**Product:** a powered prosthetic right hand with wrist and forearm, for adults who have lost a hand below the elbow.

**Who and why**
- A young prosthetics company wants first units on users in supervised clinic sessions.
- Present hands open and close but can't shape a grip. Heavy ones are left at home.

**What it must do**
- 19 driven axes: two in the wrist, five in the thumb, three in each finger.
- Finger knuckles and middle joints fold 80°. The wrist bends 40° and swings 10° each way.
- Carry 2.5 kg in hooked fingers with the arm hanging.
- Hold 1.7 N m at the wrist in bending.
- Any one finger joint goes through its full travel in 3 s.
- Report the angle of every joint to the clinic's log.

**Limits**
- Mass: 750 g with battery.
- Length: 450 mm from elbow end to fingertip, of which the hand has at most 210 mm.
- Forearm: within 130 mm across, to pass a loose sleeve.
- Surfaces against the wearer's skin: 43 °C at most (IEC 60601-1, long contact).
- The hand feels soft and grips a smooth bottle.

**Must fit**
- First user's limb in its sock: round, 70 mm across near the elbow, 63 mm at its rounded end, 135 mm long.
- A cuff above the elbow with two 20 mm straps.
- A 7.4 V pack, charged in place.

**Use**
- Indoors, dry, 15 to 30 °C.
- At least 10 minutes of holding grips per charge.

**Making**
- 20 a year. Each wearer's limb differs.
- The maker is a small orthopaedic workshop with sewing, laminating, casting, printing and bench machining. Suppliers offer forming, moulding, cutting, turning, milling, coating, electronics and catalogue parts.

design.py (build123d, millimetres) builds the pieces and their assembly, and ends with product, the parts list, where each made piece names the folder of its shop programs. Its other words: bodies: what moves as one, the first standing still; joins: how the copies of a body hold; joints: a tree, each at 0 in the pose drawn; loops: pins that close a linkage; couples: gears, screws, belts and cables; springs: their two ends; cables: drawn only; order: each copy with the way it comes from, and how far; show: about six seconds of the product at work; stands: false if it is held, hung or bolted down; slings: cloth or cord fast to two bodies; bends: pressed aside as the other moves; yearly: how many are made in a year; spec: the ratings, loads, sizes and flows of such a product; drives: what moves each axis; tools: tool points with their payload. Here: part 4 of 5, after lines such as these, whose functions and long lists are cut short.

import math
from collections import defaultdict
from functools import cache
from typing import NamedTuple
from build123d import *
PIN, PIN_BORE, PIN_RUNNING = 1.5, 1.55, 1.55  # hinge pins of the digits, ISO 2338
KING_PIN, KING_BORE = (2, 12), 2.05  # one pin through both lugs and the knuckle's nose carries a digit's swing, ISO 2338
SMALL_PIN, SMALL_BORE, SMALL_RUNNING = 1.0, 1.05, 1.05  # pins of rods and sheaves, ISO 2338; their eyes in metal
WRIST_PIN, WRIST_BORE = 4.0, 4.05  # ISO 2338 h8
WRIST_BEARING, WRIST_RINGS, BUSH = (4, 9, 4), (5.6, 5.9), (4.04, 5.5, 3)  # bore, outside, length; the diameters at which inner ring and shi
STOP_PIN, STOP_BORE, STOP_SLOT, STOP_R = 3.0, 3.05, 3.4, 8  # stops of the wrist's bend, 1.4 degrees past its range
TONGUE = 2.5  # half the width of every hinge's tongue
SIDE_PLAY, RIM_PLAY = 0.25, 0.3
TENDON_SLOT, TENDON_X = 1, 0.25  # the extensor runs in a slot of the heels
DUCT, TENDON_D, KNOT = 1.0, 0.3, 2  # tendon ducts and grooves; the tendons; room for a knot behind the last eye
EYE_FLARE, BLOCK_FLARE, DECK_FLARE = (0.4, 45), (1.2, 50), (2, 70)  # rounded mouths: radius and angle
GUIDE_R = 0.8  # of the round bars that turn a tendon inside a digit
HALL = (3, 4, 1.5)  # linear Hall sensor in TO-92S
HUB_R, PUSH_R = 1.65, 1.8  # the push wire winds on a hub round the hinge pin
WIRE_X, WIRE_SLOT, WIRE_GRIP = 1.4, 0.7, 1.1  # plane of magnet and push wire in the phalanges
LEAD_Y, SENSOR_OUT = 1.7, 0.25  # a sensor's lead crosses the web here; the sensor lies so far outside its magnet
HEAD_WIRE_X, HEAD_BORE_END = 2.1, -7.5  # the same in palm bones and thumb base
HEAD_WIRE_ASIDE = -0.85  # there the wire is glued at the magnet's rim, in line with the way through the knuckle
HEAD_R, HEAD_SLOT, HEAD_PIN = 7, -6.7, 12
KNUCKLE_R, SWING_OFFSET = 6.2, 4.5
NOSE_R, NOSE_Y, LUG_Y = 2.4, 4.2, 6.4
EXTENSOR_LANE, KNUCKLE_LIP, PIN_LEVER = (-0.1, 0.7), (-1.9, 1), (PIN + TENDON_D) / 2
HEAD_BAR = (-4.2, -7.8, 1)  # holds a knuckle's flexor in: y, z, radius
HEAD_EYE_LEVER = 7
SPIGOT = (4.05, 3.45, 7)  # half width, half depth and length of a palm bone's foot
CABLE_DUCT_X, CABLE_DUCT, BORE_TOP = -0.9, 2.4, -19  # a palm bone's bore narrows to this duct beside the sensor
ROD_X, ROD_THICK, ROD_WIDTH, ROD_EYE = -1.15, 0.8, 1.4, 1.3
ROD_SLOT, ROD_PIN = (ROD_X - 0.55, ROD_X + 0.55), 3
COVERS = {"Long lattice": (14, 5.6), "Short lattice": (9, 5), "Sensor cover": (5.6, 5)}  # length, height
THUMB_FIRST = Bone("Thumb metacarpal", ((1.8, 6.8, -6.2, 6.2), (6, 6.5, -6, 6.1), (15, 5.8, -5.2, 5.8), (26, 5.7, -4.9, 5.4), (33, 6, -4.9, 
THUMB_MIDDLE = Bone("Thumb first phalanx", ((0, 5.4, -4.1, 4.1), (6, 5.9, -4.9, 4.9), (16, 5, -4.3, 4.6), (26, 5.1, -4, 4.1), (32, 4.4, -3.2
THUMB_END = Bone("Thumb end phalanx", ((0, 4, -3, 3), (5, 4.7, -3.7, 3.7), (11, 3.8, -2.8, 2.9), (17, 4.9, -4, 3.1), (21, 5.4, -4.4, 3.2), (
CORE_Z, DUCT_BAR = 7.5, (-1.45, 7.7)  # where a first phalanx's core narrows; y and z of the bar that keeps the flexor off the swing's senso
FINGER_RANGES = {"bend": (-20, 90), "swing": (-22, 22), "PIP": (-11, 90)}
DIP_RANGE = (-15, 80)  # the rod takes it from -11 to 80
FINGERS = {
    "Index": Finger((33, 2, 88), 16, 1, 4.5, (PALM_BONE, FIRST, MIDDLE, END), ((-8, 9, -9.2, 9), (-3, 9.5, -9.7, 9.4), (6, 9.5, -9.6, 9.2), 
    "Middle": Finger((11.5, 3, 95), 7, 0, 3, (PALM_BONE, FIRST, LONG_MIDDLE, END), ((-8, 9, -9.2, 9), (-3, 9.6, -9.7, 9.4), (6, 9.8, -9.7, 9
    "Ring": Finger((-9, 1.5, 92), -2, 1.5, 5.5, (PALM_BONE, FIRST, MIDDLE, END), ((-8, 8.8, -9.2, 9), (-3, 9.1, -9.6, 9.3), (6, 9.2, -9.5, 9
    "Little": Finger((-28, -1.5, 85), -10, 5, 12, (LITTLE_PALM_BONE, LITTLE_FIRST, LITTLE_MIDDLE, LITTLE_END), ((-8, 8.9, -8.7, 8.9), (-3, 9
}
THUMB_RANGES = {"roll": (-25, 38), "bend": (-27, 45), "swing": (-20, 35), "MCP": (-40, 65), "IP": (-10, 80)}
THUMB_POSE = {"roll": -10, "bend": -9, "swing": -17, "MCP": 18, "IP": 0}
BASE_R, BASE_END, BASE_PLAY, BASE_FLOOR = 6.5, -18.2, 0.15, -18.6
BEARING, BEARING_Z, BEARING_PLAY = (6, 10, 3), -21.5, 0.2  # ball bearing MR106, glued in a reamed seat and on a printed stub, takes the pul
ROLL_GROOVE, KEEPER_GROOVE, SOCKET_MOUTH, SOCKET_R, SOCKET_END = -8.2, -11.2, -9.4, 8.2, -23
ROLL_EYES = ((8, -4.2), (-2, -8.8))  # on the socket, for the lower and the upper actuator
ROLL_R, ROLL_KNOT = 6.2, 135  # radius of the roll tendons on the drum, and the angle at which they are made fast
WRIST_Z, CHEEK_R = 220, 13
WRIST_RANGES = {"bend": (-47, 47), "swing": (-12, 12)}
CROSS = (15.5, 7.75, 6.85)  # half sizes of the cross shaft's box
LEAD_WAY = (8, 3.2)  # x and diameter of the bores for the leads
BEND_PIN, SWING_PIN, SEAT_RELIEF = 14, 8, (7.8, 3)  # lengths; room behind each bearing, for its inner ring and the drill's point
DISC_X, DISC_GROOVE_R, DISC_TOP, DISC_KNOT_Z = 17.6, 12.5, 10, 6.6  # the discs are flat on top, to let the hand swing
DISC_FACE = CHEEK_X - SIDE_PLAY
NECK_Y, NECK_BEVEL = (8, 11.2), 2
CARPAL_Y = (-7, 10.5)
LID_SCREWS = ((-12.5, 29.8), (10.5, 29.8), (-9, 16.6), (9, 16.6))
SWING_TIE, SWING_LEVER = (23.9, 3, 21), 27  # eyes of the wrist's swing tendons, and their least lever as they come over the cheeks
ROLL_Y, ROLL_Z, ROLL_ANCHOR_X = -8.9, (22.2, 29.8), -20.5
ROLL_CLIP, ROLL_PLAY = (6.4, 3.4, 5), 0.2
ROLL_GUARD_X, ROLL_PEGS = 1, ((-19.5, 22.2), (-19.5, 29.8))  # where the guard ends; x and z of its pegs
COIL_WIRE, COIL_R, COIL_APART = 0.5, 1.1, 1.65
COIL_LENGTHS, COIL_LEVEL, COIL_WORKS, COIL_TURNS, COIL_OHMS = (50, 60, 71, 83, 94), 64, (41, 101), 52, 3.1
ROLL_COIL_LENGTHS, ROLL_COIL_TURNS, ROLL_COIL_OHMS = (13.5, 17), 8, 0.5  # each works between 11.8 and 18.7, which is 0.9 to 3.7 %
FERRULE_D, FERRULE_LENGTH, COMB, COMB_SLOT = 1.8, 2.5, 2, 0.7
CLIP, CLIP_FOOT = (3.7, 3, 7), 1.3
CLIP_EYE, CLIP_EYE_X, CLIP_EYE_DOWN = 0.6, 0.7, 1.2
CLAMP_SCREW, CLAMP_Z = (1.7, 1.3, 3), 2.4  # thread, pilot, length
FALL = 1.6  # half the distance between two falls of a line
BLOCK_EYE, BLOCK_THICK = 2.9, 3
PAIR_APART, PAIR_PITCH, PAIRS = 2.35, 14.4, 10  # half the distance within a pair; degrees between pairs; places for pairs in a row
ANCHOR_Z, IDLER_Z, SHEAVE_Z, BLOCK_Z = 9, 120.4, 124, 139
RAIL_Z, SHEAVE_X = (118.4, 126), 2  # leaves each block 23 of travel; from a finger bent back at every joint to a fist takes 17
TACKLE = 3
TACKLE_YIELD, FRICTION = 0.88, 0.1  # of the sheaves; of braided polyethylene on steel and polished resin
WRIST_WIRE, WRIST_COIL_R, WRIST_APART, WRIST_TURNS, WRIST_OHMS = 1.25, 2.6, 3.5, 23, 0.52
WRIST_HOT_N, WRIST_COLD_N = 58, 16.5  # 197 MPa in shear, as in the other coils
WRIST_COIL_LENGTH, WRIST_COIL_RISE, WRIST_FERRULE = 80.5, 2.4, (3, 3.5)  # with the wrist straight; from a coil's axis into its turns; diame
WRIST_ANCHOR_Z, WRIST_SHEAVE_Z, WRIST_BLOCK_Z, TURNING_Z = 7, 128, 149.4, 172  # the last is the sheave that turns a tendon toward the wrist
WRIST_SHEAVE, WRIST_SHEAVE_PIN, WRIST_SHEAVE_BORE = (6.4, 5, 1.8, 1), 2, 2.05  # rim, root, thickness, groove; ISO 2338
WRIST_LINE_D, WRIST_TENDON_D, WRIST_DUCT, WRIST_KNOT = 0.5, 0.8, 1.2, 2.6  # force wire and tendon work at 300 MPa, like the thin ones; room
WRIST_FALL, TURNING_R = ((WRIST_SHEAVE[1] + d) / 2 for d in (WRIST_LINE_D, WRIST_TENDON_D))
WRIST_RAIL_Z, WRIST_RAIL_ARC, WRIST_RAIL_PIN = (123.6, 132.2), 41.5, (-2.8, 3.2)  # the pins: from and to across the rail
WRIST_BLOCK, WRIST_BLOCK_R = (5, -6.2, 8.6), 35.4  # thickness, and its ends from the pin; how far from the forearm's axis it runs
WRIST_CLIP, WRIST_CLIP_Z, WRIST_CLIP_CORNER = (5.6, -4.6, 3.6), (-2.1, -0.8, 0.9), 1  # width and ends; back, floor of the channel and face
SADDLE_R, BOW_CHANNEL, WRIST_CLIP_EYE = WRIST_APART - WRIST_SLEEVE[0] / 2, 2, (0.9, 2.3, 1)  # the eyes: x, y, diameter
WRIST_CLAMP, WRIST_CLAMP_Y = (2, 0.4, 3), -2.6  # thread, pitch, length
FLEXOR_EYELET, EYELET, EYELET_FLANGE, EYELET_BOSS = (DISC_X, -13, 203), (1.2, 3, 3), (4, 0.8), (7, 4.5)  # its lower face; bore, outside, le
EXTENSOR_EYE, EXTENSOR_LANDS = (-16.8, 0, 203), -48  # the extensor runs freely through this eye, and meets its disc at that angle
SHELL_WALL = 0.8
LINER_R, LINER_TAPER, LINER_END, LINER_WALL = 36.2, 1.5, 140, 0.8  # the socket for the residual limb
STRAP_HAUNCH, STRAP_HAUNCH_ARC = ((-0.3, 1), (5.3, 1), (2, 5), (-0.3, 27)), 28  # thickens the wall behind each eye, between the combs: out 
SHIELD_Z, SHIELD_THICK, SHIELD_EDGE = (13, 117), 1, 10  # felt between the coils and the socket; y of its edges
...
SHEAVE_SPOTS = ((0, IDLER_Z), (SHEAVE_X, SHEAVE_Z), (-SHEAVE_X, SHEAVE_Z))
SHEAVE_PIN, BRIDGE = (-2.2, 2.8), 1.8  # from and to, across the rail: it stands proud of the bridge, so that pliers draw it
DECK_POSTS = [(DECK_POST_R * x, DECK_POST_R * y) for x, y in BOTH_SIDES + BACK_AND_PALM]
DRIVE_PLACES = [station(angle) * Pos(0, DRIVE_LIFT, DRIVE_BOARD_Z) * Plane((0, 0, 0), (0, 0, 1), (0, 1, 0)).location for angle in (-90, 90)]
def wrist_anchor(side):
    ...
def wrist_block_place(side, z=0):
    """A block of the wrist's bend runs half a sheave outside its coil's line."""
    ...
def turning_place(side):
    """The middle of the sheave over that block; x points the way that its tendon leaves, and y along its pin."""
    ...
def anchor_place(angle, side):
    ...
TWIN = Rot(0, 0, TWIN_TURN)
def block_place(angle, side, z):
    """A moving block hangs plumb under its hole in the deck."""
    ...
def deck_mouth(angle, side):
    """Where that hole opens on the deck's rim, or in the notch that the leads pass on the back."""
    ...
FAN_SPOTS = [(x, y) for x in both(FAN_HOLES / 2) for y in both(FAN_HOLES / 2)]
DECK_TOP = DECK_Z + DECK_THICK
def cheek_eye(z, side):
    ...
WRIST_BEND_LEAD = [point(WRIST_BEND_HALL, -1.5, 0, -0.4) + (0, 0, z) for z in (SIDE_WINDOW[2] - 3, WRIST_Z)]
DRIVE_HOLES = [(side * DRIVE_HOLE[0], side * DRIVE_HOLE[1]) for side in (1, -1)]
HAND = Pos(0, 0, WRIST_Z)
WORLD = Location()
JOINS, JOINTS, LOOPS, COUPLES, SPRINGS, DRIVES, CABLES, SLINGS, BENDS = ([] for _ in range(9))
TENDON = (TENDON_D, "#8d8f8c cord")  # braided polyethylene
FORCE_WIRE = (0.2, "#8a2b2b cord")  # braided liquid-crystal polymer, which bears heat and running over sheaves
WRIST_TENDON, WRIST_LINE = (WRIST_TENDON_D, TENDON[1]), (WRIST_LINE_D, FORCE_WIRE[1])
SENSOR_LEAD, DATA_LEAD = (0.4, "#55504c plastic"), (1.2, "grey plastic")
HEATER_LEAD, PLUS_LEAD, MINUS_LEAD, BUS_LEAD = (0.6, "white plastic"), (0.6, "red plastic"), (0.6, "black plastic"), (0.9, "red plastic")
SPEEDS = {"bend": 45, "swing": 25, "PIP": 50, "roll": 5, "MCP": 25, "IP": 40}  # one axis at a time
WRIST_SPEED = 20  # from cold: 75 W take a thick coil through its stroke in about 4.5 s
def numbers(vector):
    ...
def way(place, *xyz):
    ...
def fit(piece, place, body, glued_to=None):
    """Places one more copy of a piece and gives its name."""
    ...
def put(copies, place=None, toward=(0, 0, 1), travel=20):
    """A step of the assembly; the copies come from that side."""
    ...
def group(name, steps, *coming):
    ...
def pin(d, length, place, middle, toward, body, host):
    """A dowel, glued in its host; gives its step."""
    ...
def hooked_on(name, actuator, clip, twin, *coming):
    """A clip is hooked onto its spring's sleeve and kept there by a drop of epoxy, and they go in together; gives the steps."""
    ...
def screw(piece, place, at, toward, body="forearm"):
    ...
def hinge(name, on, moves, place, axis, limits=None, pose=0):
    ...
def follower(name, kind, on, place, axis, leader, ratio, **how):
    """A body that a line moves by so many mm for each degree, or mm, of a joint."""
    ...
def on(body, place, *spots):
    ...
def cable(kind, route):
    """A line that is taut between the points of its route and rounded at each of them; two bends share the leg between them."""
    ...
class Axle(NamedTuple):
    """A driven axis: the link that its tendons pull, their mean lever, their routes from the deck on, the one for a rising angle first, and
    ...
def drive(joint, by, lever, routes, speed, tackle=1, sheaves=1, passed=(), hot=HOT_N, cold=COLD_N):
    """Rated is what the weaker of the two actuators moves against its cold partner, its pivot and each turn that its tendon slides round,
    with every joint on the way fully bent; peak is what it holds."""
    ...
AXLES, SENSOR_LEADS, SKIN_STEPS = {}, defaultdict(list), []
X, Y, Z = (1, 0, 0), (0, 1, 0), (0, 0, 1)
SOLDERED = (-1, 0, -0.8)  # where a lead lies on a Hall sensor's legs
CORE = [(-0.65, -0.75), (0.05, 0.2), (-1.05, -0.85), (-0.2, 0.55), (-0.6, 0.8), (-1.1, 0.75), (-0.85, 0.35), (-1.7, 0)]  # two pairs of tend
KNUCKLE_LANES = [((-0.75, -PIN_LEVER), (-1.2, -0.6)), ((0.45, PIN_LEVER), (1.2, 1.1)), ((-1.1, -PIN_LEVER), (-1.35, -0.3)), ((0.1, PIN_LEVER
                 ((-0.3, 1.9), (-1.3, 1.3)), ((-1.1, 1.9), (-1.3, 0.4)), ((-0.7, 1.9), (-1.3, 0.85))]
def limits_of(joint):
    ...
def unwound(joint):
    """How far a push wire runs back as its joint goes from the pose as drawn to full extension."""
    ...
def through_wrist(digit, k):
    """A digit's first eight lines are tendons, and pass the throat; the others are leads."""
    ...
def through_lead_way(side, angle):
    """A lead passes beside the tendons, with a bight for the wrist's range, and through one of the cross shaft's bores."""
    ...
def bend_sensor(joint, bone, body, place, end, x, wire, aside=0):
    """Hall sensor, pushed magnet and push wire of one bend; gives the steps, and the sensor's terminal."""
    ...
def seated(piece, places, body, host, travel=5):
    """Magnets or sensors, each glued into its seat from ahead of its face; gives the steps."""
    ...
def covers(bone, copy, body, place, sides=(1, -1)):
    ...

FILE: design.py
def over_eyes(body, place, bone, face, first=None, last=None):
    return on(body, place, *(end for z in bone.eyes[first:last] for end in eye_ends(bone.rows, z, *face)))


def over_hinge(near, far, radius, y):
    """An extensor passes over a hinge's disc, a flexor through the eyes at its crease; near and far are each a body and its frame at the axis."""
    if y < 0:
        return on(*near, *flexor_eye(0, radius, -1)[::-1]) + on(*far, *flexor_eye(0, radius, 1))
    return on(*near, (TENDON_X, radius + TENDON_D, -0.6)) + on(*far, (TENDON_X, radius + TENDON_D, 0.6))


def digit(name, root, root_copy, root_bone, head, bones, ranges, pose, feeds):
    """Knuckle and three bones on a head, with pins, sensors, tendons and leads. Gives the digit's steps, the root's own among them."""
    thumb, low = name == "Thumb", name.lower()
    second, third = ("MCP", "IP") if thumb else ("PIP", "DIP")
    first, middle, end = bones
    knuckle_body, first_body, middle_body, end_body = (f"{low} {link}" for link in ("knuckle", "first", "middle", "end"))
    at_knuckle = head * Rot(pose.get("bend", 0), 0, 0)
    at_first = at_knuckle * Pos(0, 0, SWING_OFFSET) * Rot(0, pose["swing"], 0)
    first_tip = at_first * Pos(0, 0, first.length)
    at_middle = first_tip * Rot(pose.get(second, 0), 0, 0)
    at_end = at_middle * Pos(0, 0, middle.length)
    knuckle, first_copy = fit("Knuckle", at_knuckle, knuckle_body), fit(first.piece, at_first, first_body)
    middle_copy, end_copy = fit(middle.piece, at_middle, middle_body), fit(end.piece, at_end, end_body)
    hinge(f"{low} bend", root, knuckle_body, head, X, ranges["bend"], pose.get("bend", 0))
    hinge(f"{low} swing", knuckle_body, first_body, at_first, Y, ranges["swing"], pose["swing"])
    hinge(f"{low} {second}", first_body, middle_body, at_middle, X, ranges[second], pose.get(second, 0))
    hinge(f"{low} {third}", middle_body, end_body, at_end, X, ranges.get(third, DIP_RANGE))

    # sensors
    wire = on(root, head, (1.1, 0.6, HEAD_SLOT)) + on(knuckle_body, at_knuckle, (1, PUSH_R + 0.05, -0.3), (1, 1.75, 2.45))
    root_steps, (x, z) = bend_sensor(f"{low} bend", root_copy, root, head, HEAD_BORE_END, HEAD_WIRE_X, wire, HEAD_WIRE_ASIDE)
    root_steps += covers(root_bone, root_copy, root, head, (1,))
    SENSOR_LEADS[name].append(feeds["core"](7, z - 1.5) + on(root, head, (CABLE_DUCT_X, 0, z), (x, 0, z)))
    inner, terminals = {}, {}
    for joint, bone, copy, body, place, next_body, next_place, radius in ((second, first, first_copy, first_body, at_first, middle_body, at_middle, first.far[0] + RIM_PLAY), (third, middle, middle_copy, middle_body, at_middle, end_body, at_end, end.near[0])):
        wire = on(body, place, (WIRE_X, PUSH_R + 0.05, bone.length + unwound(f"{low} {joint}"))) + on(next_body, next_place, (WIRE_X, PUSH_R + 0.05, -0.3), (WIRE_X, PUSH_R, radius + WIRE_GRIP))
        steps, terminals[body] = bend_sensor(f"{low} {joint}", copy, body, place, bore_end(bone), WIRE_X, wire)
        inner[body] = [put(copy), *steps, *covers(bone, copy, body, place)]
    at_hall = at_first * swing_hall(ranges["swing"])

    def through_knuckle(k):
        """From the root's core past the knuckle's two pins."""
        (x, y), (nose_x, nose_y) = KNUCKLE_LANES[k]
        if k >= 4:
            past = [(x, y, -0.7), (x, y, 0.6), ((x + nose_x) / 2, 0.6 + nose_y / 2, 2.3)]
        else:
            past = [(x, y, -0.1), (x, y, KNUCKLE_LIP[1] if y < 0 else 0.5)]
        beyond = on(first_body, at_first, (nose_x - 0.07, nose_y, 0.4)) if nose_x > 0 else []
        return feeds["core"](k, HEAD_SLOT) + on(knuckle_body, at_knuckle, *past, (nose_x, nose_y, SWING_OFFSET - 0.2)) + beyond

    def past_pin(y):
        return on(first_body, at_first, (ROD_X, max(y, -0.4), DUCT_BAR[1]), (ROD_X, y, first.length - 0.5)) + on(middle_body, at_middle, (ROD_X, y, 0.7))

    SENSOR_LEADS[name].append(through_knuckle(4) + on(first_body, at_hall, (HALL[0] / 2 + 0.4, 0.3, SOLDERED[2]), SOLDERED))
    x, z = terminals[first_body]
    SENSOR_LEADS[name].append(through_knuckle(5) + on(first_body, at_first, (ROD_X, 0.5, CORE_Z), (ROD_X - 0.2, LEAD_Y - 0.1, z - 0.3), (x, LEAD_Y, z)))
    x, z = terminals[middle_body]
    room = middle.cover_z - COVERS[middle.cover][0] / 2 + 1.1
    SENSOR_LEADS[name].append(through_knuckle(6) + past_pin(-1.45) + on(middle_body, at_middle, (ROD_X - 0.1, -1.3, room), (-2.5, -0.8, room + 0.6), (-2.5, LEAD_Y - 0.1, max(z, room + 0.4)), (x, LEAD_Y, z)))

    # tendons, each pair with the one for a rising angle first
    def knuckle_tendon(face):
        x, y = face
        if x:
            passing = on(root, head, *head_eye(x))
        else:
            rim = on(knuckle_body, at_knuckle, (0, KNUCKLE_R + 0.1, -0.8)) if y > 0 else []
            passing = rim + on(knuckle_body, at_knuckle, (0, y * (LUG_Y + 0.25), SWING_OFFSET - NOSE_R)) + on(first_body, at_first, (0, y * (LUG_Y + 0.25), 3.2))
        return feeds[face] + passing + over_eyes(first_body, at_first, first, face, last=1)

    def on_back(y, body, place, bone, first=None, last=None):
        return over_eyes(body, place, bone, BACK, first, last) if y > 0 else []

    def second_tendon(k, y):
        root_end, mouth = tendon_ducts(first)[y]
        entry = [root_end] if y > 0 else round_bar(ROD_X, *DUCT_BAR, GUIDE_R, 78)
        route = through_knuckle(k) + on(first_body, at_first, *entry, mouth) + on_back(y, first_body, at_first, first, 1)
        route += over_hinge((first_body, first_tip), (middle_body, at_middle), first.far[0], y)
        return route + (on_back(y, middle_body, at_middle, middle, last=1) if thumb else to_tip(0, y))

    def to_tip(start, y):
        return on_back(y, middle_body, at_middle, middle, start) + over_hinge((middle_body, at_end), (end_body, at_end), end.near[0], y) + on_back(y, end_body, at_end, end)

    near_lever, far_lever = (radius + TENDON_D / 2 for radius in (first.far[0], end.near[0]))
    passed = (f"{low} bend", f"{low} swing")
    AXLES[f"{low} bend"] = Axle(knuckle, KNUCKLE_R, [knuckle_tendon(face) for face in (PALM, BACK)])
    AXLES[f"{low} swing"] = Axle(first_copy, HEAD_EYE_LEVER, [knuckle_tendon(face) for face in BOTH_SIDES])
    AXLES[f"{low} {second}"] = Axle(middle_copy, near_lever + (0 if thumb else far_lever * DIP_RANGE[1] / ranges[second][1]), [second_tendon(0, -1), second_tendon(1, 1)], passed)
    end_steps, rod_steps, slant = [put(end_copy)], [], Z
    if thumb:
        exits = tendon_ducts(middle)
        routes = [through_knuckle(k) + past_pin(y * 1.05) + on(middle_body, at_middle, *exits[y]) + to_tip(1, y) for k, y in ((2, -1), (3, 1))]
        AXLES["thumb IP"] = Axle(end_copy, far_lever, routes, (*passed, "thumb MCP"))
    else:
        near, far = rod_ends(middle)
        slant = (far - near).normalized()
        rod_copy = fit(middle.piece.replace("Middle phalanx", "Rod").replace("middle phalanx", "rod"), aimed(at_middle, near - (ROD_THICK / 2, 0, 0), X, slant), f"{low} rod")
        hinge(f"{low} rod", first_body, f"{low} rod", at_middle * Pos(near), X)
        LOOPS.append({"between": [f"{low} rod", end_body], "at": numbers(point(at_middle, *far)), "axis": numbers(way(at_middle, *X))})
        end_steps += [put(rod_copy, at_middle, -slant, 12), pin(SMALL_PIN, ROD_PIN, at_middle, (ROD_PIN / 2 - TONGUE, far.Y, far.Z), (-1, 0, 0), end_body, end_copy)]
        rod_steps = [pin(SMALL_PIN, ROD_PIN, at_middle, (ROD_PIN / 2 - TONGUE, near.Y, near.Z), (-1, 0, 0), first_body, first_copy)]

    def hinge_pin(place, width, body, host):
        return pin(PIN, width - width % 2, place, (0, 0, 0), X, body, host)

    tip_steps = [*inner[middle_body], *(group(f"{low} end", end_steps, at_middle, slant, 40) if rod_steps else [put(end_copy, at_middle, Z)]), hinge_pin(at_end, middle.far[1], middle_body, middle_copy)]
    steps = [*inner[first_body], *seated("Hall sensor", [at_hall], first_body, first_copy, 12), *group(f"{low} tip", tip_steps, at_middle, Z, 20), hinge_pin(at_middle, middle.near[1], middle_body, middle_copy), *rod_steps,
             *group(f"{low} knuckle", [put(knuckle), *seated("Fixed magnet", [at_knuckle * place for place in SWING_MAGNETS], knuckle_body, knuckle)], at_first, (0, 0, -1), 15),
             pin(*KING_PIN, at_first, (0, 0, 0), Y, first_body, first_copy),
             *group(f"{low} root", [put(root_copy), *root_steps, *feeds.get("steps", ())], head, (0, 0, -1), 20), hinge_pin(head, HEAD_PIN, root, root_copy)]
    skin = fit(f"{name} skin", at_first, middle_body)
    SLINGS.append([skin, first_body, end_body])
    SKIN_STEPS.append(put(skin, at_middle, Z, 110))
    return steps


# ---------------------------------------------------------------- wrist and palm
liner, cone = fit("Liner", WORLD, "forearm"), fit("Wrist cone", WORLD, "forearm")
cross, carpal, palm_skin = fit("Cross shaft", HAND, "cross"), fit("Carpal block", HAND, "palm"), fit("Palm skin", HAND, "palm")
hinge("wrist bend", "forearm", "cross", HAND, X, WRIST_RANGES["bend"])
hinge("wrist swing", "cross", "palm", HAND, Y, WRIST_RANGES["swing"])
palm_steps = [put(carpal), *({"put": [fit("Fixed magnet", HAND * place, "palm", carpal)], "path": [[0, -4, 0], [0, 0, -15]]} for place in WRIST_SWING_MAGNETS)]
cross_steps = [put(cross), *seated("Hall sensor", [HAND * WRIST_SWING_HALL], "cross", cross), *seated("Wrist magnet", [HAND * place for place in WRIST_BEND_MAGNETS], "cross", cross)]
palm_steps += seated("Swing bush", [aimed(HAND, (0, y * (sum(NECK_Y) - BUSH[2]) / 2, 0), (0, y, 0)) for y in (1, -1)], "palm", carpal)
bend_pin_steps = []
for side in (1, -1):
    place = aimed(HAND, (side * (DISC_FACE - WRIST_BEARING[2]), 0, 0), (side, 0, 0))
    inner_ring = fit("Wrist inner ring", place, "forearm")
    cross_steps.append(put([fit("Wrist outer ring", place, "cross", cross), inner_ring], place, Z, 8))
    bend_pin_steps.append(pin(WRIST_PIN, BEND_PIN, place, (0, 0, BEND_PIN / 2), Z, "forearm", cone))
    JOINS.append([inner_ring, *bend_pin_steps[-1]["put"], "glue"])
cone_steps = [put(cone), *seated("Hall sensor", [HAND * WRIST_BEND_HALL], "forearm", cone, 8), put(fit("Eyelet", Pos(FLEXOR_EYELET), "forearm", cone), WORLD, (0, 0, -1), 50)]
SENSOR_LEADS["Wrist"].append(through_lead_way(1, 90)[:2] + on("cross", HAND, (LEAD_WAY[0], 0.9, 0), point(WRIST_SWING_HALL, *SOLDERED)))
SENSOR_LEADS["Wrist"].append(on("forearm", WORLD, WRIST_BEND_LEAD[0] + (0, 1.5, -9), *WRIST_BEND_LEAD))


def wrist_bend_tendon(side):
    """From its eye in the cone round its disc to the knot."""
    x, reach = -side * DISC_X, DISC_GROOVE_R * 1.02
    if side == FLEXOR:
        eye, lands = Vector(FLEXOR_EYELET) + (0, 0, (EYELET[2] - EYELET_FLANGE[1]) / 2 - 0.8), 0
    else:
        eye, lands = Vector(EXTENSOR_EYE), EXTENSOR_LANDS + 8
    wrap = [(x, side * y, z) for y, z in (turned(reach, angle) for angle in range(lands, 55, 15))]
    over = DISC_TOP + WRIST_TENDON_D / 2 + 0.1
    return on("forearm", WORLD, eye) + on("forearm", HAND, wrap[0]) + on("cross", HAND, *wrap[1:], (x, side * 7.4, over), (x, 0, over + 1), (x, 0, DISC_KNOT_Z))


def wrist_swing_tendon(side):
    x, y, z = SWING_TIE
    dome = [(side * (a + 0.3), 0, level) for level, a, *_ in CONE[5:9]]
    return (on("forearm", WORLD, (side * 33, 0, SWING_EXIT_Z - 2), (side * 38.4, 0, SWING_EXIT_Z + 1.6), *(e for level in SWING_EYES for e in cheek_eye(level, side)), *dome, (side * 23.6, 0.5, WRIST_Z + CHEEK_R + 0.5))
            + on("palm", HAND, (side * x, y - 1.8, z - 0.2), (side * x, y + 1.3, z)))


AXLES["wrist swing"] = Axle(carpal, SWING_LEVER, [wrist_swing_tendon(1), wrist_swing_tendon(-1)])

# ---------------------------------------------------------------- thumb
socket = HAND * THUMB_SOCKET
base = fit("Thumb base", socket, "thumb base")
hinge("thumb roll", "palm", "thumb base", socket, Z, THUMB_RANGES["roll"], THUMB_POSE["roll"])


def into_thumb(k, x, y):
    return through_wrist("Thumb", k) + on("palm", socket, (x, y, SOCKET_END - 2), (x, y, BASE_END - 1))


feeds = {"core": lambda k, z: into_thumb(4 + k, *CORE[k]) + on("thumb base", socket, (*CORE[k], z))}
for k, (face, (root, mouth)) in enumerate(BASE_DUCTS.items()):
    feeds[face] = into_thumb(k, root[0], root[1]) + on("thumb base", socket, root, mouth)
feeds["steps"] = seated("Large magnet", [socket * place for place in ROLL_MAGNETS], "thumb base", base)
steps = digit("Thumb", "thumb base", base, THUMB_BASE, socket, (THUMB_FIRST, THUMB_MIDDLE, THUMB_END), THUMB_RANGES, THUMB_POSE, feeds)
at_hall, at_bearing = socket * ROLL_HALL, socket * Pos(0, 0, BEARING_Z)
SENSOR_LEADS["Thumb"].append(through_wrist("Thumb", 12) + on("palm", socket, *ROLL_HALL_LEAD[::-1]))
palm_steps += [put([fit("Bearing outer ring", at_bearing, "palm", carpal), fit("Bearing inner ring", at_bearing, "thumb base", base)], socket, Z, 20),
               {"put": [fit("Hall sensor", at_hall, "palm", carpal)], "path": [numbers(way(at_hall, 0, 0, 4)), numbers(way(socket, 0, 0, 20))]},
               *group("thumb", steps, socket, Z, 25), pin(PIN, 10, socket, (BASE_R, 0, KEEPER_GROOVE), (0, -1, 0), "palm", carpal)]

# The two roll actuators lie across the palm and pull the thumb's drum directly.
ROLL_COILS, roll_routes, guard_steps = [], [], [put(fit("Roll guard", HAND, "palm", carpal))]
for k, (z, length) in enumerate(zip(ROLL_Z, ROLL_COIL_LENGTHS)):
    place = aimed(HAND, (ROLL_ANCHOR_X, ROLL_Y, z), X, Z)
    body, sign, clip_place = f"thumb roll clip {k + 1}", -1 if k else 1, place * Pos(0, 0, length)
    spring, clip = fit(("Lower roll spring", "Upper roll spring")[k], place, "palm"), fit("Roll clip", clip_place, body)
    actuator = [spring, fit("Roll sleeve", clip_place, body, clip)]
    follower(body, "slide", "palm", clip_place, Z, "thumb roll", sign * math.radians(ROLL_R), cable=True)
    SPRINGS.append({"copy": spring, "from": ["palm", numbers(place.position)], "to": [body, numbers(clip_place.position)]})
    start = math.degrees(math.atan2(ROLL_EYES[k][1], ROLL_EYES[k][0])) + sign * 42
    turn = (sign * (ROLL_KNOT - start)) % 360
    wrap = on("thumb base", socket, *(on_drum(ROLL_R, start + sign * turn * i / 7) for i in range(8)), on_drum(BASE_R - 2.3, ROLL_KNOT))
    route = on(body, clip_place, (0, 0, ROLL_CLIP[2] - CLIP_FOOT)) + on("palm", place, (0, 0, ROLL_GUARD_X + 1.6 - ROLL_ANCHOR_X)) + on("palm", socket, roll_eye(k)[0] - (0, 0, 0.3), roll_eye(k)[1] + (0, 0, 0.3))
    cable(FORCE_WIRE, route + wrap)
    guard_steps += hooked_on(body, actuator, clip, place, HAND, Y, 8)
    ROLL_COILS.append(place)
    roll_routes.append(route + wrap)
    if k:
        drive("thumb roll", actuator, ROLL_R, roll_routes, SPEEDS["roll"])
palm_steps += [put(fit("Thermostat", HAND * ROLL_THERMOSTAT, "palm", carpal), HAND, (0, -1, 0), 8), *seated("Roll floor", [HAND * ROLL_FLOOR_PLACE], "palm", carpal),
               *group("roll actuators", guard_steps, HAND, (0, -1, 0), 8)]

# ---------------------------------------------------------------- fingers
palm_bones = {}
for name, finger in FINGERS.items():
    head, bone = HAND * knuckle_place(finger), finger.bones[0]
    foot, copy = bone.rows[0][0], fit(bone.piece, head, "palm", carpal)
    palm_bones[name] = copy

    def into_bone(k, x, y):
        """Through the carpal block and past the foot's cross pin."""
        past_thumb = on("palm", HAND, (8 + x / 2, 4.9 + y / 3, 19)) if name == "Index" else []
        return through_wrist(name, k) + past_thumb + on("palm", head, (x, y, foot - 13), (x, y, foot - 1))

    PAST_PIN = [(-1, -0.75), (1, 0.2), (), (), (-1.1, 0.9), (-1.7, 0.7), (-1.2, 0.3), (-1.9, 0)]
    feeds = {"core": lambda k, z: into_bone(4 + k, *PAST_PIN[k]) + on("palm", head, (*CORE[k], BORE_TOP), (*CORE[k], z))}
    for k, (face, (root, mouth)) in enumerate(palm_ducts(bone).items()):
        feeds[face] = into_bone(k, 2.4 * face[0] or 1.4, 1.1 * face[1]) + on("palm", head, root, mouth) + over_eyes("palm", head, bone, face, last=1 if face == PALM else None)
    feeds[PALM] += on("palm", head, *round_bar(0, *HEAD_BAR, 90, 65))
    steps = digit(name, "palm", copy, bone, head, finger.bones[1:], FINGER_RANGES, {"swing": finger.swing}, feeds)
    palm_steps += [*group(name.lower(), steps, head, Z, 15), pin(PIN, 10, head, (0, 0, foot - SPIGOT[2] / 2), Y, "palm", carpal)]

for piece, (one, other) in SPACERS.items():
    copy = fit(piece, HAND, "palm", palm_bones[one])
    JOINS.append([copy, palm_bones[other], "glue"])
    palm_steps.append(put(copy, HAND, Y, 10))

for joint, neighbour, angle in (("index swing", "middle swing", -5), ("ring swing", "little swing", -14)):  # a finger's neighbour makes way for it
    next(j for j in JOINTS if j["name"] == joint)["after"] = {neighbour: angle}

palm_steps += [put(fit("Carpal lid", HAND, "palm"), HAND, Y, 8), put([screw("Small screw", HAND, (x, CARPAL_Y[1], z), Y, "palm") for x, z in LID_SCREWS], HAND, Y, 8),
               *group("cross", cross_steps, HAND, (0, 0, -1), 25), *(pin(WRIST_PIN, SWING_PIN, HAND, (0, y * (NECK_Y[1] - SWING_PIN / 2), 0), (0, y, 0), "cross", cross) for y in (1, -1))]
SLINGS.append([palm_skin, "palm", "thumb first"])  # its four sleeves follow the fingers too
BENDS += [["Thumb skin-1", "End phalanx-1"], ["Index skin-1", "Thumb end phalanx-1"]]  # in a pinch each tip flattens the other's pad, through its own skin

# ---------------------------------------------------------------- actuators and tackle in the forearm
# The flexors, which a grip keeps hot, are shared between the palm side's row and the back's.
ROWS = ["little bend", "ring bend", "middle bend", "middle swing", "index bend", "thumb bend", "thumb swing",
        "little swing", "little PIP", "ring swing", "ring PIP", "middle PIP", "wrist swing", "index swing", "index PIP", "thumb MCP", "thumb IP"]


def over_guide_bar(hole, throat_at):
    """A digit's tendon comes round the bar on its own side, and on between the two."""
    x, side = throat_at.X + 0.4 * (hole.X - throat_at.X), math.copysign(1, hole.Y)
    reach = (GUIDE_BAR[0] + TENDON[0]) / 2 + 0.05
    return on("forearm", WORLD, *((x, side * (GUIDE_Y - y), GUIDE_Z - z) for y, z in (turned(reach, angle) for angle in (60, 30, 0))))


def out_of_deck(mouth, toward):
    """A tendon lies on the rounded side of its hole's mouth."""
    (radius, angle), ahead = DECK_FLARE, toward - mouth
    flat = Vector(ahead.X, ahead.Y, 0).normalized()
    centre = mouth + flat * (DUCT / 2 + radius) - (0, 0, polar(radius, angle)[0])
    steps = [turned(radius + TENDON_D, ahead.get_angle(Vector(Z)) * share) for share in (0.25, 0.75)]
    return on("forearm", WORLD, *(centre - flat * back + (0, 0, up) for back, up in steps))


def round_sheave(x, z, across, up, fall=FALL):
    """Half a turn of a line in a sheave's groove."""
    corner = 0.44 * fall
    return [(x + across * a, 0, z + up * b) for a, b in ((fall, corner), (corner, fall), (-corner, fall), (-fall, corner))]


rail_steps, actuator_steps, block_steps, ANCHORS = [], {}, [], []

for joint, angle in zip(ROWS, PAIR_ANGLES):
    frame, axis, wrist = station(angle), AXLES[joint], "wrist" in joint
    for x, z in SHEAVE_SPOTS:  # the idler slides into its pocket from below, the others from above
        rail_steps.append({"put": [fit("Sheave", aimed(frame, (x, 0, z), Y), "forearm")], "path": [numbers(way(frame, 0, 0, 5 if x else -5)), numbers(way(frame, 0, 25, 0))]})
    rail_steps.append(put([fit("Pin 1x5", aimed(frame, (x, SHEAVE_PIN[0], z), Y), "forearm", liner) for x, z in SHEAVE_SPOTS], frame, Y, 8))
    inner_eyes, routes, pair, clamps = [], [], [], []
    for side, tendon, tag in zip((1, -1), axis.tendons, "AB"):
        clip_body, block_body, paid = f"{joint} clip {tag}", f"{joint} block {tag}", side * math.radians(axis.radius)  # on the mean lever, without the joints on the way
        taken = paid * sum(limits_of(joint)) / 2 + sum(side * math.radians(PIN_LEVER) * sum(limits_of(other)) / 2 for other in axis.passed if "swing" not in other)
        length = min(COIL_LENGTHS, key=lambda length: abs(length - TACKLE * taken - sum(COIL_WORKS) / 2))  # its stroke lies in the middle of what it can do
        anchor = anchor_place(angle, side)
        clip_place, hanging = anchor * Pos(0, 0, length), block_place(angle, side, BLOCK_Z + (length - COIL_LEVEL) / TACKLE)
        spring, clip = fit(f"Actuator spring at {length}", anchor * TWIN, "forearm"), fit("Actuator clip", clip_place, clip_body)
        actuator = [spring, fit("Actuator sleeve", clip_place * TWIN, clip_body, clip)]
        SPRINGS.append({"copy": spring, "from": ["forearm", numbers(anchor.position)], "to": [clip_body, numbers(clip_place.position)]})
        actuator_steps[angle, -side] = hooked_on(clip_body, actuator, clip, anchor * TWIN, frame, Y, 8)  # each twin overlaps the one before, like a tile
        clamps.append(screw("Clamp screw", clip_place, (0, CLIP[1] / 2, CLAMP_Z), Y, clip_body))
        ANCHORS.append(anchor * TWIN)
        frame_copy = fit("Moving block", hanging, block_body)
        steps = [put(frame_copy), put(fit("Sheave", aimed(hanging, (0, 0, 0), Y), block_body), hanging, X, 5), pin(SMALL_PIN, BLOCK_THICK, hanging, (0, 0, 0), Y, block_body, frame_copy)]
        block_steps += group(block_body, steps, frame, Y, 8)
        # the force wire: clip, moving sheave, fixed sheave, and back to the block
        fall = side * (PAIR_APART + FALL)
        route = on(clip_body, clip_place, (side * CLIP_EYE_X, 0, CLIP[2] - CLIP_FOOT)) + on("forearm", frame, (fall, 0, SHEAVE_Z))
        route += on(block_body, hanging, *round_sheave(0, 0, side, 1)) + on("forearm", frame, *round_sheave(side * SHEAVE_X, SHEAVE_Z, -side, -1))
        cable(FORCE_WIRE, route + on(block_body, hanging, (0, 0, -BLOCK_EYE - 0.9)))
        hole = block_place(angle, side, DECK_Z)
        tendon = ([] if wrist else over_guide_bar(hole.position, tendon[0][1])) + tendon
        tendon = on(block_body, hanging, (0, 0, BLOCK_EYE + 0.9)) + on("forearm", hole, (0, 0, 0)) + out_of_deck(deck_mouth(angle, side), tendon[0][1]) + tendon
        cable(TENDON, tendon)
        # Block and clip don't hang by their weight: each coil holds its own lines taut whichever way the arm points
        follower(block_body, "cord", "forearm", hole, (0, 0, -1), joint, paid, drum=axis.drum)
        follower(clip_body, "cord", "forearm", Pos(point(frame, fall, 0, SHEAVE_Z)), (0, 0, -1), block_body, TACKLE, cable=True)
        inner_eyes += on(clip_body, clip_place, (-side * CLIP_EYE_X, 0, CLIP[2] - CLIP_FOOT))
        routes.append(tendon)
        pair.append(actuator)
    block_steps.append(put(clamps, frame, Y, 8))
    passed = () if wrist else ("wrist bend", "wrist swing", *axis.passed)
    drive(joint, pair[0], axis.radius, routes, WRIST_SPEED if wrist else SPEEDS[joint.split()[1]], TACKLE, TACKLE_YIELD, passed)
    # By the coupling line the hot spring stretches the cold one, so that the idle tendon runs back unloaded and its friction costs nothing.
    cable(FORCE_WIRE, inner_eyes[:1] + on("forearm", frame, *round_sheave(0, IDLER_Z, 1, 1)) + inner_eyes[1:])

# The wrist's bend is reeved alike; over each block a sheave turns its tendon toward the wrist.
for side, spot in WRIST_RAIL_SPOTS.items():
    rail_steps += [{"put": [fit("Wrist sheave", aimed(spot, (0, 0, 0), Y), "forearm")], "path": [numbers(way(spot, 0, 0, 8 if side else -8)), numbers(way(spot, 0, 25, 0))]},
                   pin(WRIST_SHEAVE_PIN, WRIST_RAIL_PIN[1] - WRIST_RAIL_PIN[0], spot, (0, sum(WRIST_RAIL_PIN) / 2, 0), Y, "forearm", liner)]
inner_eyes, routes, pair = [], [], []
for side, tag in zip(WRIST_SIDES, "AB"):
    clip_body, block_body = f"wrist bend clip {tag}", f"wrist bend block {tag}"
    anchor, hanging, turning = wrist_anchor(side), wrist_block_place(side, WRIST_BLOCK_Z), turning_place(side)
    clip_place, in_rail = anchor * Pos(0, 0, WRIST_COIL_LENGTH), Pos(point(anchor, 0, 0, WRIST_RAIL_Z[0] - WRIST_ANCHOR_Z))
    crown = aimed(clip_place, (0, 0, 0), Y, (-1, 0, 0))
    spring, clip = fit("Wrist spring", anchor, "forearm"), fit("Wrist clip", crown, clip_body)
    actuator = [spring, fit("Wrist sleeve", crown, clip_body, clip)]
    SPRINGS.append({"copy": spring, "from": ["forearm", numbers(anchor.position)], "to": [clip_body, numbers(clip_place.position)]})
    frame_copy = fit("Wrist block", hanging, block_body)
    steps = [put(frame_copy), put(fit("Wrist sheave", aimed(hanging, (0, 0, 0), Y), block_body), hanging, X, 8), pin(WRIST_SHEAVE_PIN, WRIST_BLOCK[0], hanging, (0, 0, 0), Y, block_body, frame_copy)]
    block_steps += [*group(clip_body, [put(actuator), put(clip, anchor, (0, -1, 0), 8)], anchor, Y, 10), *group(block_body, steps, hanging, Y, 10),
                    put(screw("Wrist clamp screw", clip_place, (0, WRIST_CLIP_Z[2], WRIST_CLAMP_Y), Y, clip_body), anchor, Y, 8)]
    route = on(clip_body, clip_place, (side * WRIST_CLIP_EYE[0], 0, WRIST_CLIP[2])) + on("forearm", in_rail, (0, 0, 0)) + on("forearm", anchor, (0, 0, WRIST_RAIL_Z[1] - WRIST_ANCHOR_Z))
    route += on(block_body, hanging, *round_sheave(0, 0, -side, 1, WRIST_FALL)) + on("forearm", WRIST_RAIL_SPOTS[side], *round_sheave(0, 0, side, -1, WRIST_FALL))
    cable(WRIST_LINE, route + on(block_body, hanging, (0, 0, WRIST_BLOCK[1])))
    tendon = wrist_bend_tendon(side)
    slant = math.radians((tendon[0][1] - point(turning, -TURNING_R, 0, 1)).get_angle(Vector(Z)))
    tendon = on(block_body, hanging, (0, 0, WRIST_BLOCK[2])) + on("forearm", turning, (-TURNING_R, 0, -2), (-TURNING_R, 0, TURNING_R * math.tan(slant / 2))) + tendon
    cable(WRIST_TENDON, tendon)
    follower(block_body, "cord", "forearm", Pos(tendon[1][1]), (0, 0, -1), "wrist bend", -side * math.radians(DISC_GROOVE_R), drum=cross)
    follower(clip_body, "cord", "forearm", in_rail, (0, 0, -1), block_body, TACKLE, cable=True)
    inner_eyes += on(clip_body, clip_place, (-side * WRIST_CLIP_EYE[0], 0, WRIST_CLIP[2]))
    routes.append(tendon)
    pair.append(actuator)
drive("wrist bend", pair[0], DISC_GROOVE_R, routes, WRIST_SPEED, TACKLE, TACKLE_YIELD, hot=WRIST_HOT_N, cold=WRIST_COLD_N)
cable(WRIST_LINE, inner_eyes[:1] + on("forearm", WRIST_RAIL_SPOTS[0], *round_sheave(0, 0, FLEXOR, 1, WRIST_FALL)) + inner_eyes[1:])

# ---------------------------------------------------------------- electrics
# Heater rail: 7.4 V from the two-cell pack through its plug, the power board's 15 A fuse, the main switch, which cuts every drive, the board's master MOSFET and a 60 C cut-out.
#   2.2 mm leads carry 12 A as far as the cut-out, and 1.6 mm leads (0.75 mm2, 15 A) on to each drive board. All leads are PTFE-covered.
#   Each thin actuator (3.1 ohm, 2.4 A) hangs between the 0.9 mm plus bus and its own low-side MOSFET, by a 0.6 mm lead.
#   Each of the wrist's bend (0.52 ohm and 0.09 in its circuit, 12 A) has a 19 A MOSFET and two 1.6 mm leads of its own; it holds at a sixth of full duty.
#   The PWM chips stagger them, five thin ones or one thick one at a time: 90 W, and 13.8 A from a full pack. Holding a grip takes about 60 W, a loaded wrist 14 W more.
#   The thumb side's board drives 18 thin actuators and the wrist's flexor, the far side's 16, the two of the thumb's roll and the wrist's extensor.
# Roll rail: 1.5 V from the power board's step-down converter, by a 0.6 mm lead, so that a short roll actuator (0.5 ohm, and 0.15 of leads) takes 2.3 A at most.
#   It runs through a 55 C thermostat under those two, which so rests the roll alone.
# Protection: the master MOSFET is on only while four 55 C thermostats in series are closed (two over each row of coils)
#   and the controller holds its ARM line. The controller drops that line when its watchdog trips, when the shunt shows a current that it hasn't asked for
#   (a shorted channel), 5 s after the fan's tacho stops, or when a thermistor on the socket's wall reaches 41 C. Felt lies between the coils and that wall.
#   The control board's buzzer sounds first: at 39 C on that wall, at 50 C in the air, at 6.6 V from the pack, and as the fan stops.
#   A sensor chip at the elbow end of each drive board reads the air, and shares the board's I2C lines.
# Logic rail: through a 1 A resettable fuse on the power board and a four-core lead (supply, ground, ARM, shunt) to the control board's 3.3 V regulator: 0.2 A
#   for controller, converter, radio and, by six switches in turn, the 23 Hall sensors. Each has a three-core lead; a digit's supply and ground cores are
#   spliced at its plug, and three multiplexers keep the outputs apart. Each drive board has its own 5 V regulator, and a four-core lead for I2C and output enable.
# Fan rail: 5 V, 0.35 A, from the control board's step-down converter, with a tacho lead; it stays on when the heaters are cut. The pack's thermistor goes to the converter.
#   The fan drives 10 m3/h through the vents, which 60 W warm by 18 K.
# Charging: an 8.4 V, 1 A charger plugs into the socket in the cover's side, and reaches the pack through a resettable fuse, a diode and the main fuse, with the switch off.
CONTROL, POWER = aimed(WORLD, (0, *CONTROL_AT), Y, (-1, 0, 0)), aimed(WORLD, POWER_AT, Y, (-1, 0, 0))
PLUS_PACK, MINUS_PACK, PLUS_MAIN, MINUS_MAIN = (2.2, "red plastic"), (2.2, "black plastic"), (1.6, "red plastic"), (1.6, "black plastic")
TWIN_LEAD, WRIST_LEAD = (0.6, "grey plastic"), (1.6, "white plastic")
CHANNEL_X, STEP_Y = 29.7, 54.4  # the leads run beside the battery's cradle, and the thin ones pass the cover's step at this height


def plug(name, shift=0):
    """From a socket of the control board or the power board outward, to where the lead can turn."""
    place, thick, (x, y, _) = (CONTROL, CONTROL_BOARD[2], SOCKETS[name]) if name in SOCKETS else (POWER, POWER_BOARD[2], POWER_SOCKETS[name])
    return on("forearm", place, (x + shift, y, thick), (x + shift, y, thick + MATED + 1.3))


def power_pad(name, rise):
    """From a pad of the power board outward, or from its underside inward."""
    face = POWER_BOARD[2] if rise > 0 else 0
    return on("forearm", POWER, (*POWER_PADS[name], face), (*POWER_PADS[name], face + rise))


def via(*spots):
    return on("forearm", WORLD, *spots)


def under_step(x):
    """Over the power board's edge and under the cover's step, toward the control board."""
    return via((x, STEP_Y, 104.8), (x, STEP_Y, 108))


def into_cone(x, level=0):
    z = LEAD_SLOT[1] + level
    return via((x, 52.5, z - 3), (x, 46, z), (x, 35, z))


def round_elbow(start, end, radius, z):
    """Round the socket at one height, the short way between two points."""
    a, b = (math.atan2(p.Y, p.X) for p in (start, end))
    turn = (b - a + math.pi) % (2 * math.pi) - math.pi
    count = int(abs(turn) / 0.2) + 2
    return via(*((radius * math.cos(a + turn * k / count), radius * math.sin(a + turn * k / count), z) for k in range(1, count)))


def ferrule(anchor, side, body="forearm", drop=1.5):
    return on(body, anchor, (side * COIL_APART, 0, -FERRULE_LENGTH), (side * COIL_APART, 0, -FERRULE_LENGTH - drop))


def to_pad(place, x, y, lane, height=0):
    """From a lane beside a drive board over its edge to a pad."""
    return on("forearm", place, (x - 6, lane, height), (x - 3, lane, 2.9), (x, y, 2.9), (x, y, DRIVE_BOARD[2]))


def heater_pad(k, side):
    return FET_FIRST + k * FET_PITCH + HEATER_PAD[0], side * HEATER_PAD[1]


leads = [(name, k, route) for name in ("Little", "Ring", "Middle", "Wrist", "Index", "Thumb") for k, route in enumerate(SENSOR_LEADS[name])]
for n, (name, k, route) in enumerate(leads):
    x = (n - len(leads) / 2) * 0.7
    cable(SENSOR_LEAD, plug(name, 1.5 - k) + into_cone(x, 0.6) + via((x, 22, 176)) + route)
for k, kind in enumerate((PLUS_LEAD, MINUS_LEAD, HEATER_LEAD)):
    x = k * 0.7 - 8.5
    cable(kind, plug("Fan", 1 - k) + into_cone(x, -0.7) + via((x, 24, DECK_TOP + 7), (x, FAN / 2, DECK_TOP + 7)))

def toward_board(anchor):
    """The side of the ferrule nearer to a drive board, which takes the switched lead."""
    return 1 if way(anchor, *X).X * anchor.position.X > 0 else -1


END_X = -DRIVE_BOARD[0] / 2
for place, x_side, wrist_side in zip(DRIVE_PLACES, (1, -1), WRIST_SIDES):
    back = 1 if way(place, *Y).Y > 0 else -1  # the board's edge that faces the back's row
    own = sorted((a for a in ANCHORS if a.position.X * x_side > 0), key=lambda a: a.position.Y * back)
    for y_side, half in zip((-1, 1), (own[: len(own) // 2][::-1], own[len(own) // 2 :])):
        for k, anchor in enumerate(half):
            lane, height = y_side * (8.7 + 0.7 * ((8 - k) // 3)), -0.9 + 0.7 * ((8 - k) % 3)
            rise = on("forearm", place, (END_X - 6, lane * 0.85, height + 3.4), (END_X + 1.5, lane, height + 2.6), (END_X + 10, lane, height))
            start = ferrule(anchor, toward_board(anchor * TWIN.inverse()))
            cable(HEATER_LEAD, start + round_elbow(start[1][1], rise[0][1], 42 + 0.7 * (k % 3), 2.4 + 0.7 * (k // 3)) + rise + to_pad(place, *heater_pad(k + 1, y_side), lane, height))
        quarter = sorted((a for a in own if a.position.Y * back * y_side > 0), key=lambda a: -abs(a.position.X))
        near = toward_board(quarter[0] * TWIN.inverse())
        for a, b in zip(quarter, quarter[1:]):  # the plus bus hops from ferrule to ferrule
            cable(BUS_LEAD, ferrule(a, -near, drop=2.2) + ferrule(b, -near, drop=2.2)[::-1])
        x, y = DRIVE_PADS["bus" if y_side > 0 else "second bus"]
        cable((1.2, "red plastic"), on("forearm", place, (x, y, DRIVE_BOARD[2]), (x, y, 5), (END_X - 2, y_side * 5, 5), (END_X - 8, y_side * 7, 2 - DRIVE_LIFT)) + ferrule(quarter[0], -near, drop=2.6)[::-1])
    # A thick coil's leads leave the sides of its ferrules, and run outside the thin ones to the first chip.
    anchor = wrist_anchor(wrist_side)
    near = toward_board(anchor)
    for k, pad in enumerate(sorted(("wrist", "wrist plus"), key=lambda pad: -back * DRIVE_PADS[pad][1])):
        (x, y), lane, at, z = DRIVE_PADS[pad], -back * (11.4 + 1.8 * k), near * both(WRIST_APART)[k], 1.7 * k - 2.7
        start = on("forearm", anchor, (at + near * 0.6, WRIST_FERRULE[0] / 2 - 0.1, z), (at + near * 4, 3 - k * 0.4, z))
        turn = on("forearm", place, (END_X - 7.6 + 1.7 * k, lane, 2.2 - 0.5 * k))
        rise = on("forearm", place, (END_X + 12 + 5 * k, lane, 3.8 - 0.4 * k), (x - 4.5, y - back * 4.5, 5.8), (x, y, 6), (x, y, DRIVE_BOARD[2]))
        cable(PLUS_MAIN if "plus" in pad else WRIST_LEAD, start + round_elbow(start[1][1], turn[0][1], 44.6, WRIST_ANCHOR_Z + z + 0.2) + turn + rise)


# leads of the roll actuators: two from the far side's last chip, and one from the roll rail by way of their thermostat
far = DRIVE_PLACES[1]
roll_terminals = [on("palm", HAND * ROLL_THERMOSTAT, *((x, THERMOSTAT[1] + rise, -4.5) for rise in (0, 2))) for x in (-0.6, 1.6)]
for k, (kind, coil, side) in enumerate(((HEATER_LEAD, 0, -1), (HEATER_LEAD, 1, 1), (PLUS_LEAD, 0, 1))):
    inner, outer = (Vector(end) + (0, 0, (k - 1) * 0.6) for end in ROLL_LEAD_WAY[::-1])
    if kind == PLUS_LEAD:
        route = roll_terminals[0]
    else:
        x, y = heater_pad(FETS - 1, -side)
        route = on("forearm", far, (x, y, DRIVE_BOARD[2]), (x, y, 3.4)) + via((k - 38.1, 7.5, DECK_Z - 3), (k - 38.1, 7.5, DECK_Z + 5), (k - 34, 7.5, 174), (k - 20, 9, 186))
        route += through_lead_way(-1, 120 * k) + on("palm", HAND, inner + (1.5, 1.5, -0.8))
    cable(kind, route + on("palm", HAND, inner, outer, outer - (1.6, 0.7, 0)) + ferrule(ROLL_COILS[coil], side, "palm", 1.4)[::-1])
cable(PLUS_LEAD, ferrule(ROLL_COILS[0], 1, "palm", 1.8) + ferrule(ROLL_COILS[1], -1, "palm", 1.8)[::-1])
route = power_pad("roll", 2.5) + via((-22.2, 56, 100.5)) + under_step(-22.2) + via((-20.5, 51, 118), (-20.5, 51, 162)) + into_cone(-6.2, -0.7) + via((-6.2, 23, 177))
cable(PLUS_LEAD, route + through_lead_way(-1, 240) + roll_terminals[1][::-1])

SWITCH, JACK = aimed(WORLD, SWITCH_AT, (-1, 0, 0), Z), aimed(WORLD, JACK_AT, X, Z)
XT30_PLACE = POWER * Pos(*XT30_AT, POWER_BOARD[2])
battery_top = BATTERY_AT[1] + BATTERY[2]
pack_minus, pack_plus = (point(XT30_PLACE, XT30_PLUG[1], y, XT30[1] / 2) for y in both(XT30_PINS[0] / 2))
cut_out_in, cut_out_out = (Vector(CUT_OUT_AT) + (-CUT_OUT[0] / 2, CUT_OUT[1] / 2, z) for z in both(1.8))
# The pack's leads are long enough to bow up as its plug is drawn.
cable(PLUS_PACK, via((-17.8, 58.5, battery_top), (-17.8, 58.5, 98.5), (-3, 56.6, 98.5), pack_plus - (2, 0, 0), pack_plus))
cable(MINUS_PACK, via((-15.2, 58.5, battery_top), (-15.2, 58.5, pack_minus.Z), pack_minus - (4, 0, 0), pack_minus))
for x, pad in zip(both(3.5), ("plus in", "to switch")):
    cable(PLUS_PACK, power_pad(pad, SWITCH_AT[1] - POWER_AT[1]) + on("forearm", SWITCH, (x, 0, -19.1), (x, 0, -17.1)))
cable(PLUS_PACK, power_pad("plus out", 6.9) + via((-CHANNEL_X, 60.4, 83), (-CHANNEL_X, 60.4, 30), (-CHANNEL_X, 57.4, cut_out_in.Z), cut_out_in - (4, 0, 0), cut_out_in))
cable(DATA_LEAD, plug("Control") + via((-12, 62, 104.6), (-19, 61, 104.6), (-19, STEP_Y, 104.6), (-19, STEP_Y, 108.5)) + plug("Supply")[::-1])
cable(TWIN_LEAD, via((14, 60.5, battery_top), (14, 60.5, 104.6)) + under_step(12) + plug("Thermistor")[::-1])
cable(DATA_LEAD, on("forearm", JACK, (0, 0, -13), (0, 0, -15.5)) + power_pad("jack", JACK_AT[1] - POWER_AT[1])[::-1])
for place, side, name in zip(DRIVE_PLACES, (1, -1), ("Thumb side drive", "Far side drive")):
    x = side * CHANNEL_X
    if side > 0:
        minus = power_pad("near minus", -5.3) + via((x, 47.2, 81), (x, 53.5, 40))
        plus = via(cut_out_out, cut_out_out - (5, 0, 0), cut_out_out + (-5, 7.6, -6.5), (25, 62.4, 5))
    else:
        minus = power_pad("far minus", 5.3) + via((x, 58.8, 96), (x, 57.6, 88), (x, 53.5, 40))
        plus = via(cut_out_out, cut_out_out - (5, 0, 0))
    starts = {"minus": minus + via((x, 53.5, 13)), "plus": plus, "data": plug(name) + via((side * 25, STEP_Y, 106.8), (x, STEP_Y, 103), (x, STEP_Y, 86), (x, 53.5 + 2.5 * side, 40), (x, 53.5 + 2.5 * side, 12))}
    for k, (pad, kind, height) in enumerate((("minus", MINUS_MAIN, 5.9), ("plus", PLUS_MAIN, 5.9), ("data", DATA_LEAD, 2.5))):  # the data plug lies flat
        x, y = DRIVE_PADS[pad]
        slot = side * (POWER_SLOT[0] - 3 + 2.2 * k)
        down = via((slot, 50, 5), (slot, 39.5 - 1.4 * k, 5))
        up = on("forearm", place, (END_X - 7, y, 4.4 + k * 0.4), (END_X + 1, y, height), (x, y, height), (x, y, DRIVE_BOARD[2]))
        cable(kind, starts[pad] + down + round_elbow(down[-1][1], up[0][1], 43.6 + 0.9 * k, 5) + up)


def into_elbow(k):
    """One of the thin leads, down the far side's channel and in by its slot, to the gap between the two rows."""
    x, y, z = -POWER_SLOT[0] - 3.6, 49.2 - 0.7 * k, 3.6 + 0.7 * k
    over_switch = [(-CHANNEL_X + 0.7 * (k % 2) - 0.4, 53.3 - 0.6 * (k // 2), level) for level in (98, 84)]
    return via(*over_switch, (-CHANNEL_X, y, 40), (-CHANNEL_X, y, 10), (x, 44, z), (x, 35, z), (-40, 22, z), (-44.5, 10 - k, z))


def along_shell(*angles):
    """Glued along the inside of the shell, past the thermostats' lower ends."""
    z = THERMOSTAT_Z - THERMOSTAT[2] / 2 - 1.2
    return via(*((*turned(oval_radius(angle, *shell_size(z, -SHELL_WALL - 0.6)), 90 + angle), z) for angle in angles))


def thermostat_end(place, side):
    return on("forearm", place, *((side * 1.3, THERMOSTAT[1] / 2, -THERMOSTAT[2] / 2 - drop) for drop in (0, 1.2)))


# The forearm's four thermostats are in series, from the back's row round the thumb's side to the palm's.
chain = [*THERMOSTAT_PLACES[1][::-1], *THERMOSTAT_PLACES[-1][::-1]]
angles = [THERMOSTAT_ANGLE, -THERMOSTAT_ANGLE, THERMOSTAT_ANGLE - 180, -THERMOSTAT_ANGLE - 180]
for (one, other), (start, end) in zip(zip(chain, chain[1:]), zip(angles, angles[1:])):
    cable(SENSOR_LEAD, thermostat_end(one, -1) + along_shell(*range(start - 8, end + 4, -8)) + thermostat_end(other, 1)[::-1])
cable(SENSOR_LEAD, plug("Thermostats", 0.5) + via((-19, 61, 100.8), (-24, 55, 100.4), (-27.6, 54, 99.6)) + into_elbow(0) + along_shell(*range(80, THERMOSTAT_ANGLE + 4, -8)) + thermostat_end(chain[0], 1)[::-1])
cable(SENSOR_LEAD, plug("Thermostats", -0.5) + via((-19, 61, 100.3), (-24, 55, 99.9), (-27.6, 54, 99.1)) + into_elbow(1) + along_shell(*range(88, 176 - THERMOSTAT_ANGLE, 8)) + thermostat_end(chain[-1], -1)[::-1])

ROW_PLACES = [WORLD, Rot(0, 0, 180)]  # the back's row, the palm side's
THERMISTOR_PLACES = [row * Pos(0, liner_radius(THERMISTOR_Z), THERMISTOR_Z) * Rot(LINER_TAPER, 0, 0) for row in ROW_PLACES]
for k, place in enumerate(THERMISTOR_PLACES):  # each lead runs over the strap eye's haunch, and on along the felt's lower edge
    z = SHIELD_Z[0] - 0.2
    radius, end = liner_radius(z) + 0.6, point(place, 0, THERMISTOR[1] / 2, -THERMISTOR[2] / 2)
    over = radius + STRAP_HAUNCH[2][0]
    side = Vector(-over, 0, z)
    route = plug("Wall", k - 0.5) + via((-3, 52.7, 107.2 - 0.7 * k), (-27.6, 52.7, 107.2 - 0.7 * k)) + into_elbow(2 + k) + via((-over - 1, 3, 7), side)
    cable(TWIN_LEAD, route + round_elbow(side, end, over, z)[:1] + round_elbow(side, end, radius, z)[1:] + via(end - (0, 0, 1), end))

# ---------------------------------------------------------------- order of assembly
ORDER = [put(liner), *rail_steps]
for row, place in zip(ROW_PLACES, THERMISTOR_PLACES):
    ORDER += [put(fit(piece, at, "forearm", liner), row, Y, 50) for piece, at in (("Thermistor", place), ("Heat shield", row))]
ORDER += [put(fit("Anchor comb", WORLD, "forearm", liner), WORLD, Y, 50), put(fit("Palm comb", WORLD, "forearm", liner), Rot(0, 0, WRIST_ANGLE), Y, 50)]
ORDER += [*(step for key in sorted(actuator_steps) for step in actuator_steps[key]), *block_steps]
for place in DRIVE_PLACES:
    ORDER += [put(fit("Drive board", place, "forearm"), place, Z, 10), put([screw("Small screw", place, (x, y, DRIVE_BOARD[2]), Z) for x, y in DRIVE_HOLES], place, Z, 10)]
deck = fit("Deck", WORLD, "forearm")
deck_steps = [put(deck)]
for place in map(turning_place, WRIST_SIDES):
    deck_steps += [put(fit("Wrist sheave", aimed(place, (0, 0, 0), Y), "forearm"), place, Z, 20), pin(WRIST_SHEAVE_PIN, WRIST_BLOCK[0], place, (0, 0, 0), (0, -math.copysign(1, place.position.X), 0), "forearm", deck)]

ORDER += [*group("deck", deck_steps, WORLD, Z, 15), put([screw("Large screw", WORLD, (x, y, DECK_TOP), Z) for x, y in DECK_POSTS], WORLD, Z, 15),
          put(fit("Fan", Pos(0, 0, FAN_Z), "forearm"), WORLD, Z, 40), put(fit("Fan guard", Pos(0, 0, FAN_Z + FAN_THICK), "forearm"), WORLD, Z, 20),
          put([screw("Fan screw", WORLD, (x, y, FAN_Z + FAN_THICK + GUARD_THICK), Z) for x, y in FAN_SPOTS], WORLD, Z, 25),
          *(pin(*GUIDE_BAR, WORLD, (0, y, GUIDE_Z), X, "forearm", deck) for y in both(GUIDE_Y)),
          *group("cone", cone_steps, WORLD, Z, 30),
          *(put(screw("Large screw", WORLD, (side * (CONE_SCREW[0] + 1.4), 0, CONE_SCREW[1]), (side, 0, 0)), WORLD, (side, 0, 0), 12) for side in (1, -1)),
          *group("hand", palm_steps, WORLD, Z, 40), *bend_pin_steps,
          *(pin(STOP_PIN, 12, HAND, (side * (CROSS[0] + SIDE_PLAY + 6), side * STOP_R, 0), (side, 0, 0), "forearm", cone) for side in (1, -1))]
palm_shell, back_shell = fit("Palm shell", WORLD, "forearm"), fit("Back shell", WORLD, "forearm")
battery_cover = fit("Battery cover", WORLD, "forearm")
switch = fit("Switch", SWITCH, "forearm")
control_board, buzzer = fit("Control board", CONTROL, "forearm"), fit("Buzzer", CONTROL * Pos(*BUZZER_AT, CONTROL_BOARD[2]), "forearm")
power_board, battery_socket, battery_plug = fit("Power board", POWER, "forearm"), fit("Battery socket", XT30_PLACE, "forearm"), fit("Battery plug", XT30_PLACE, "forearm")
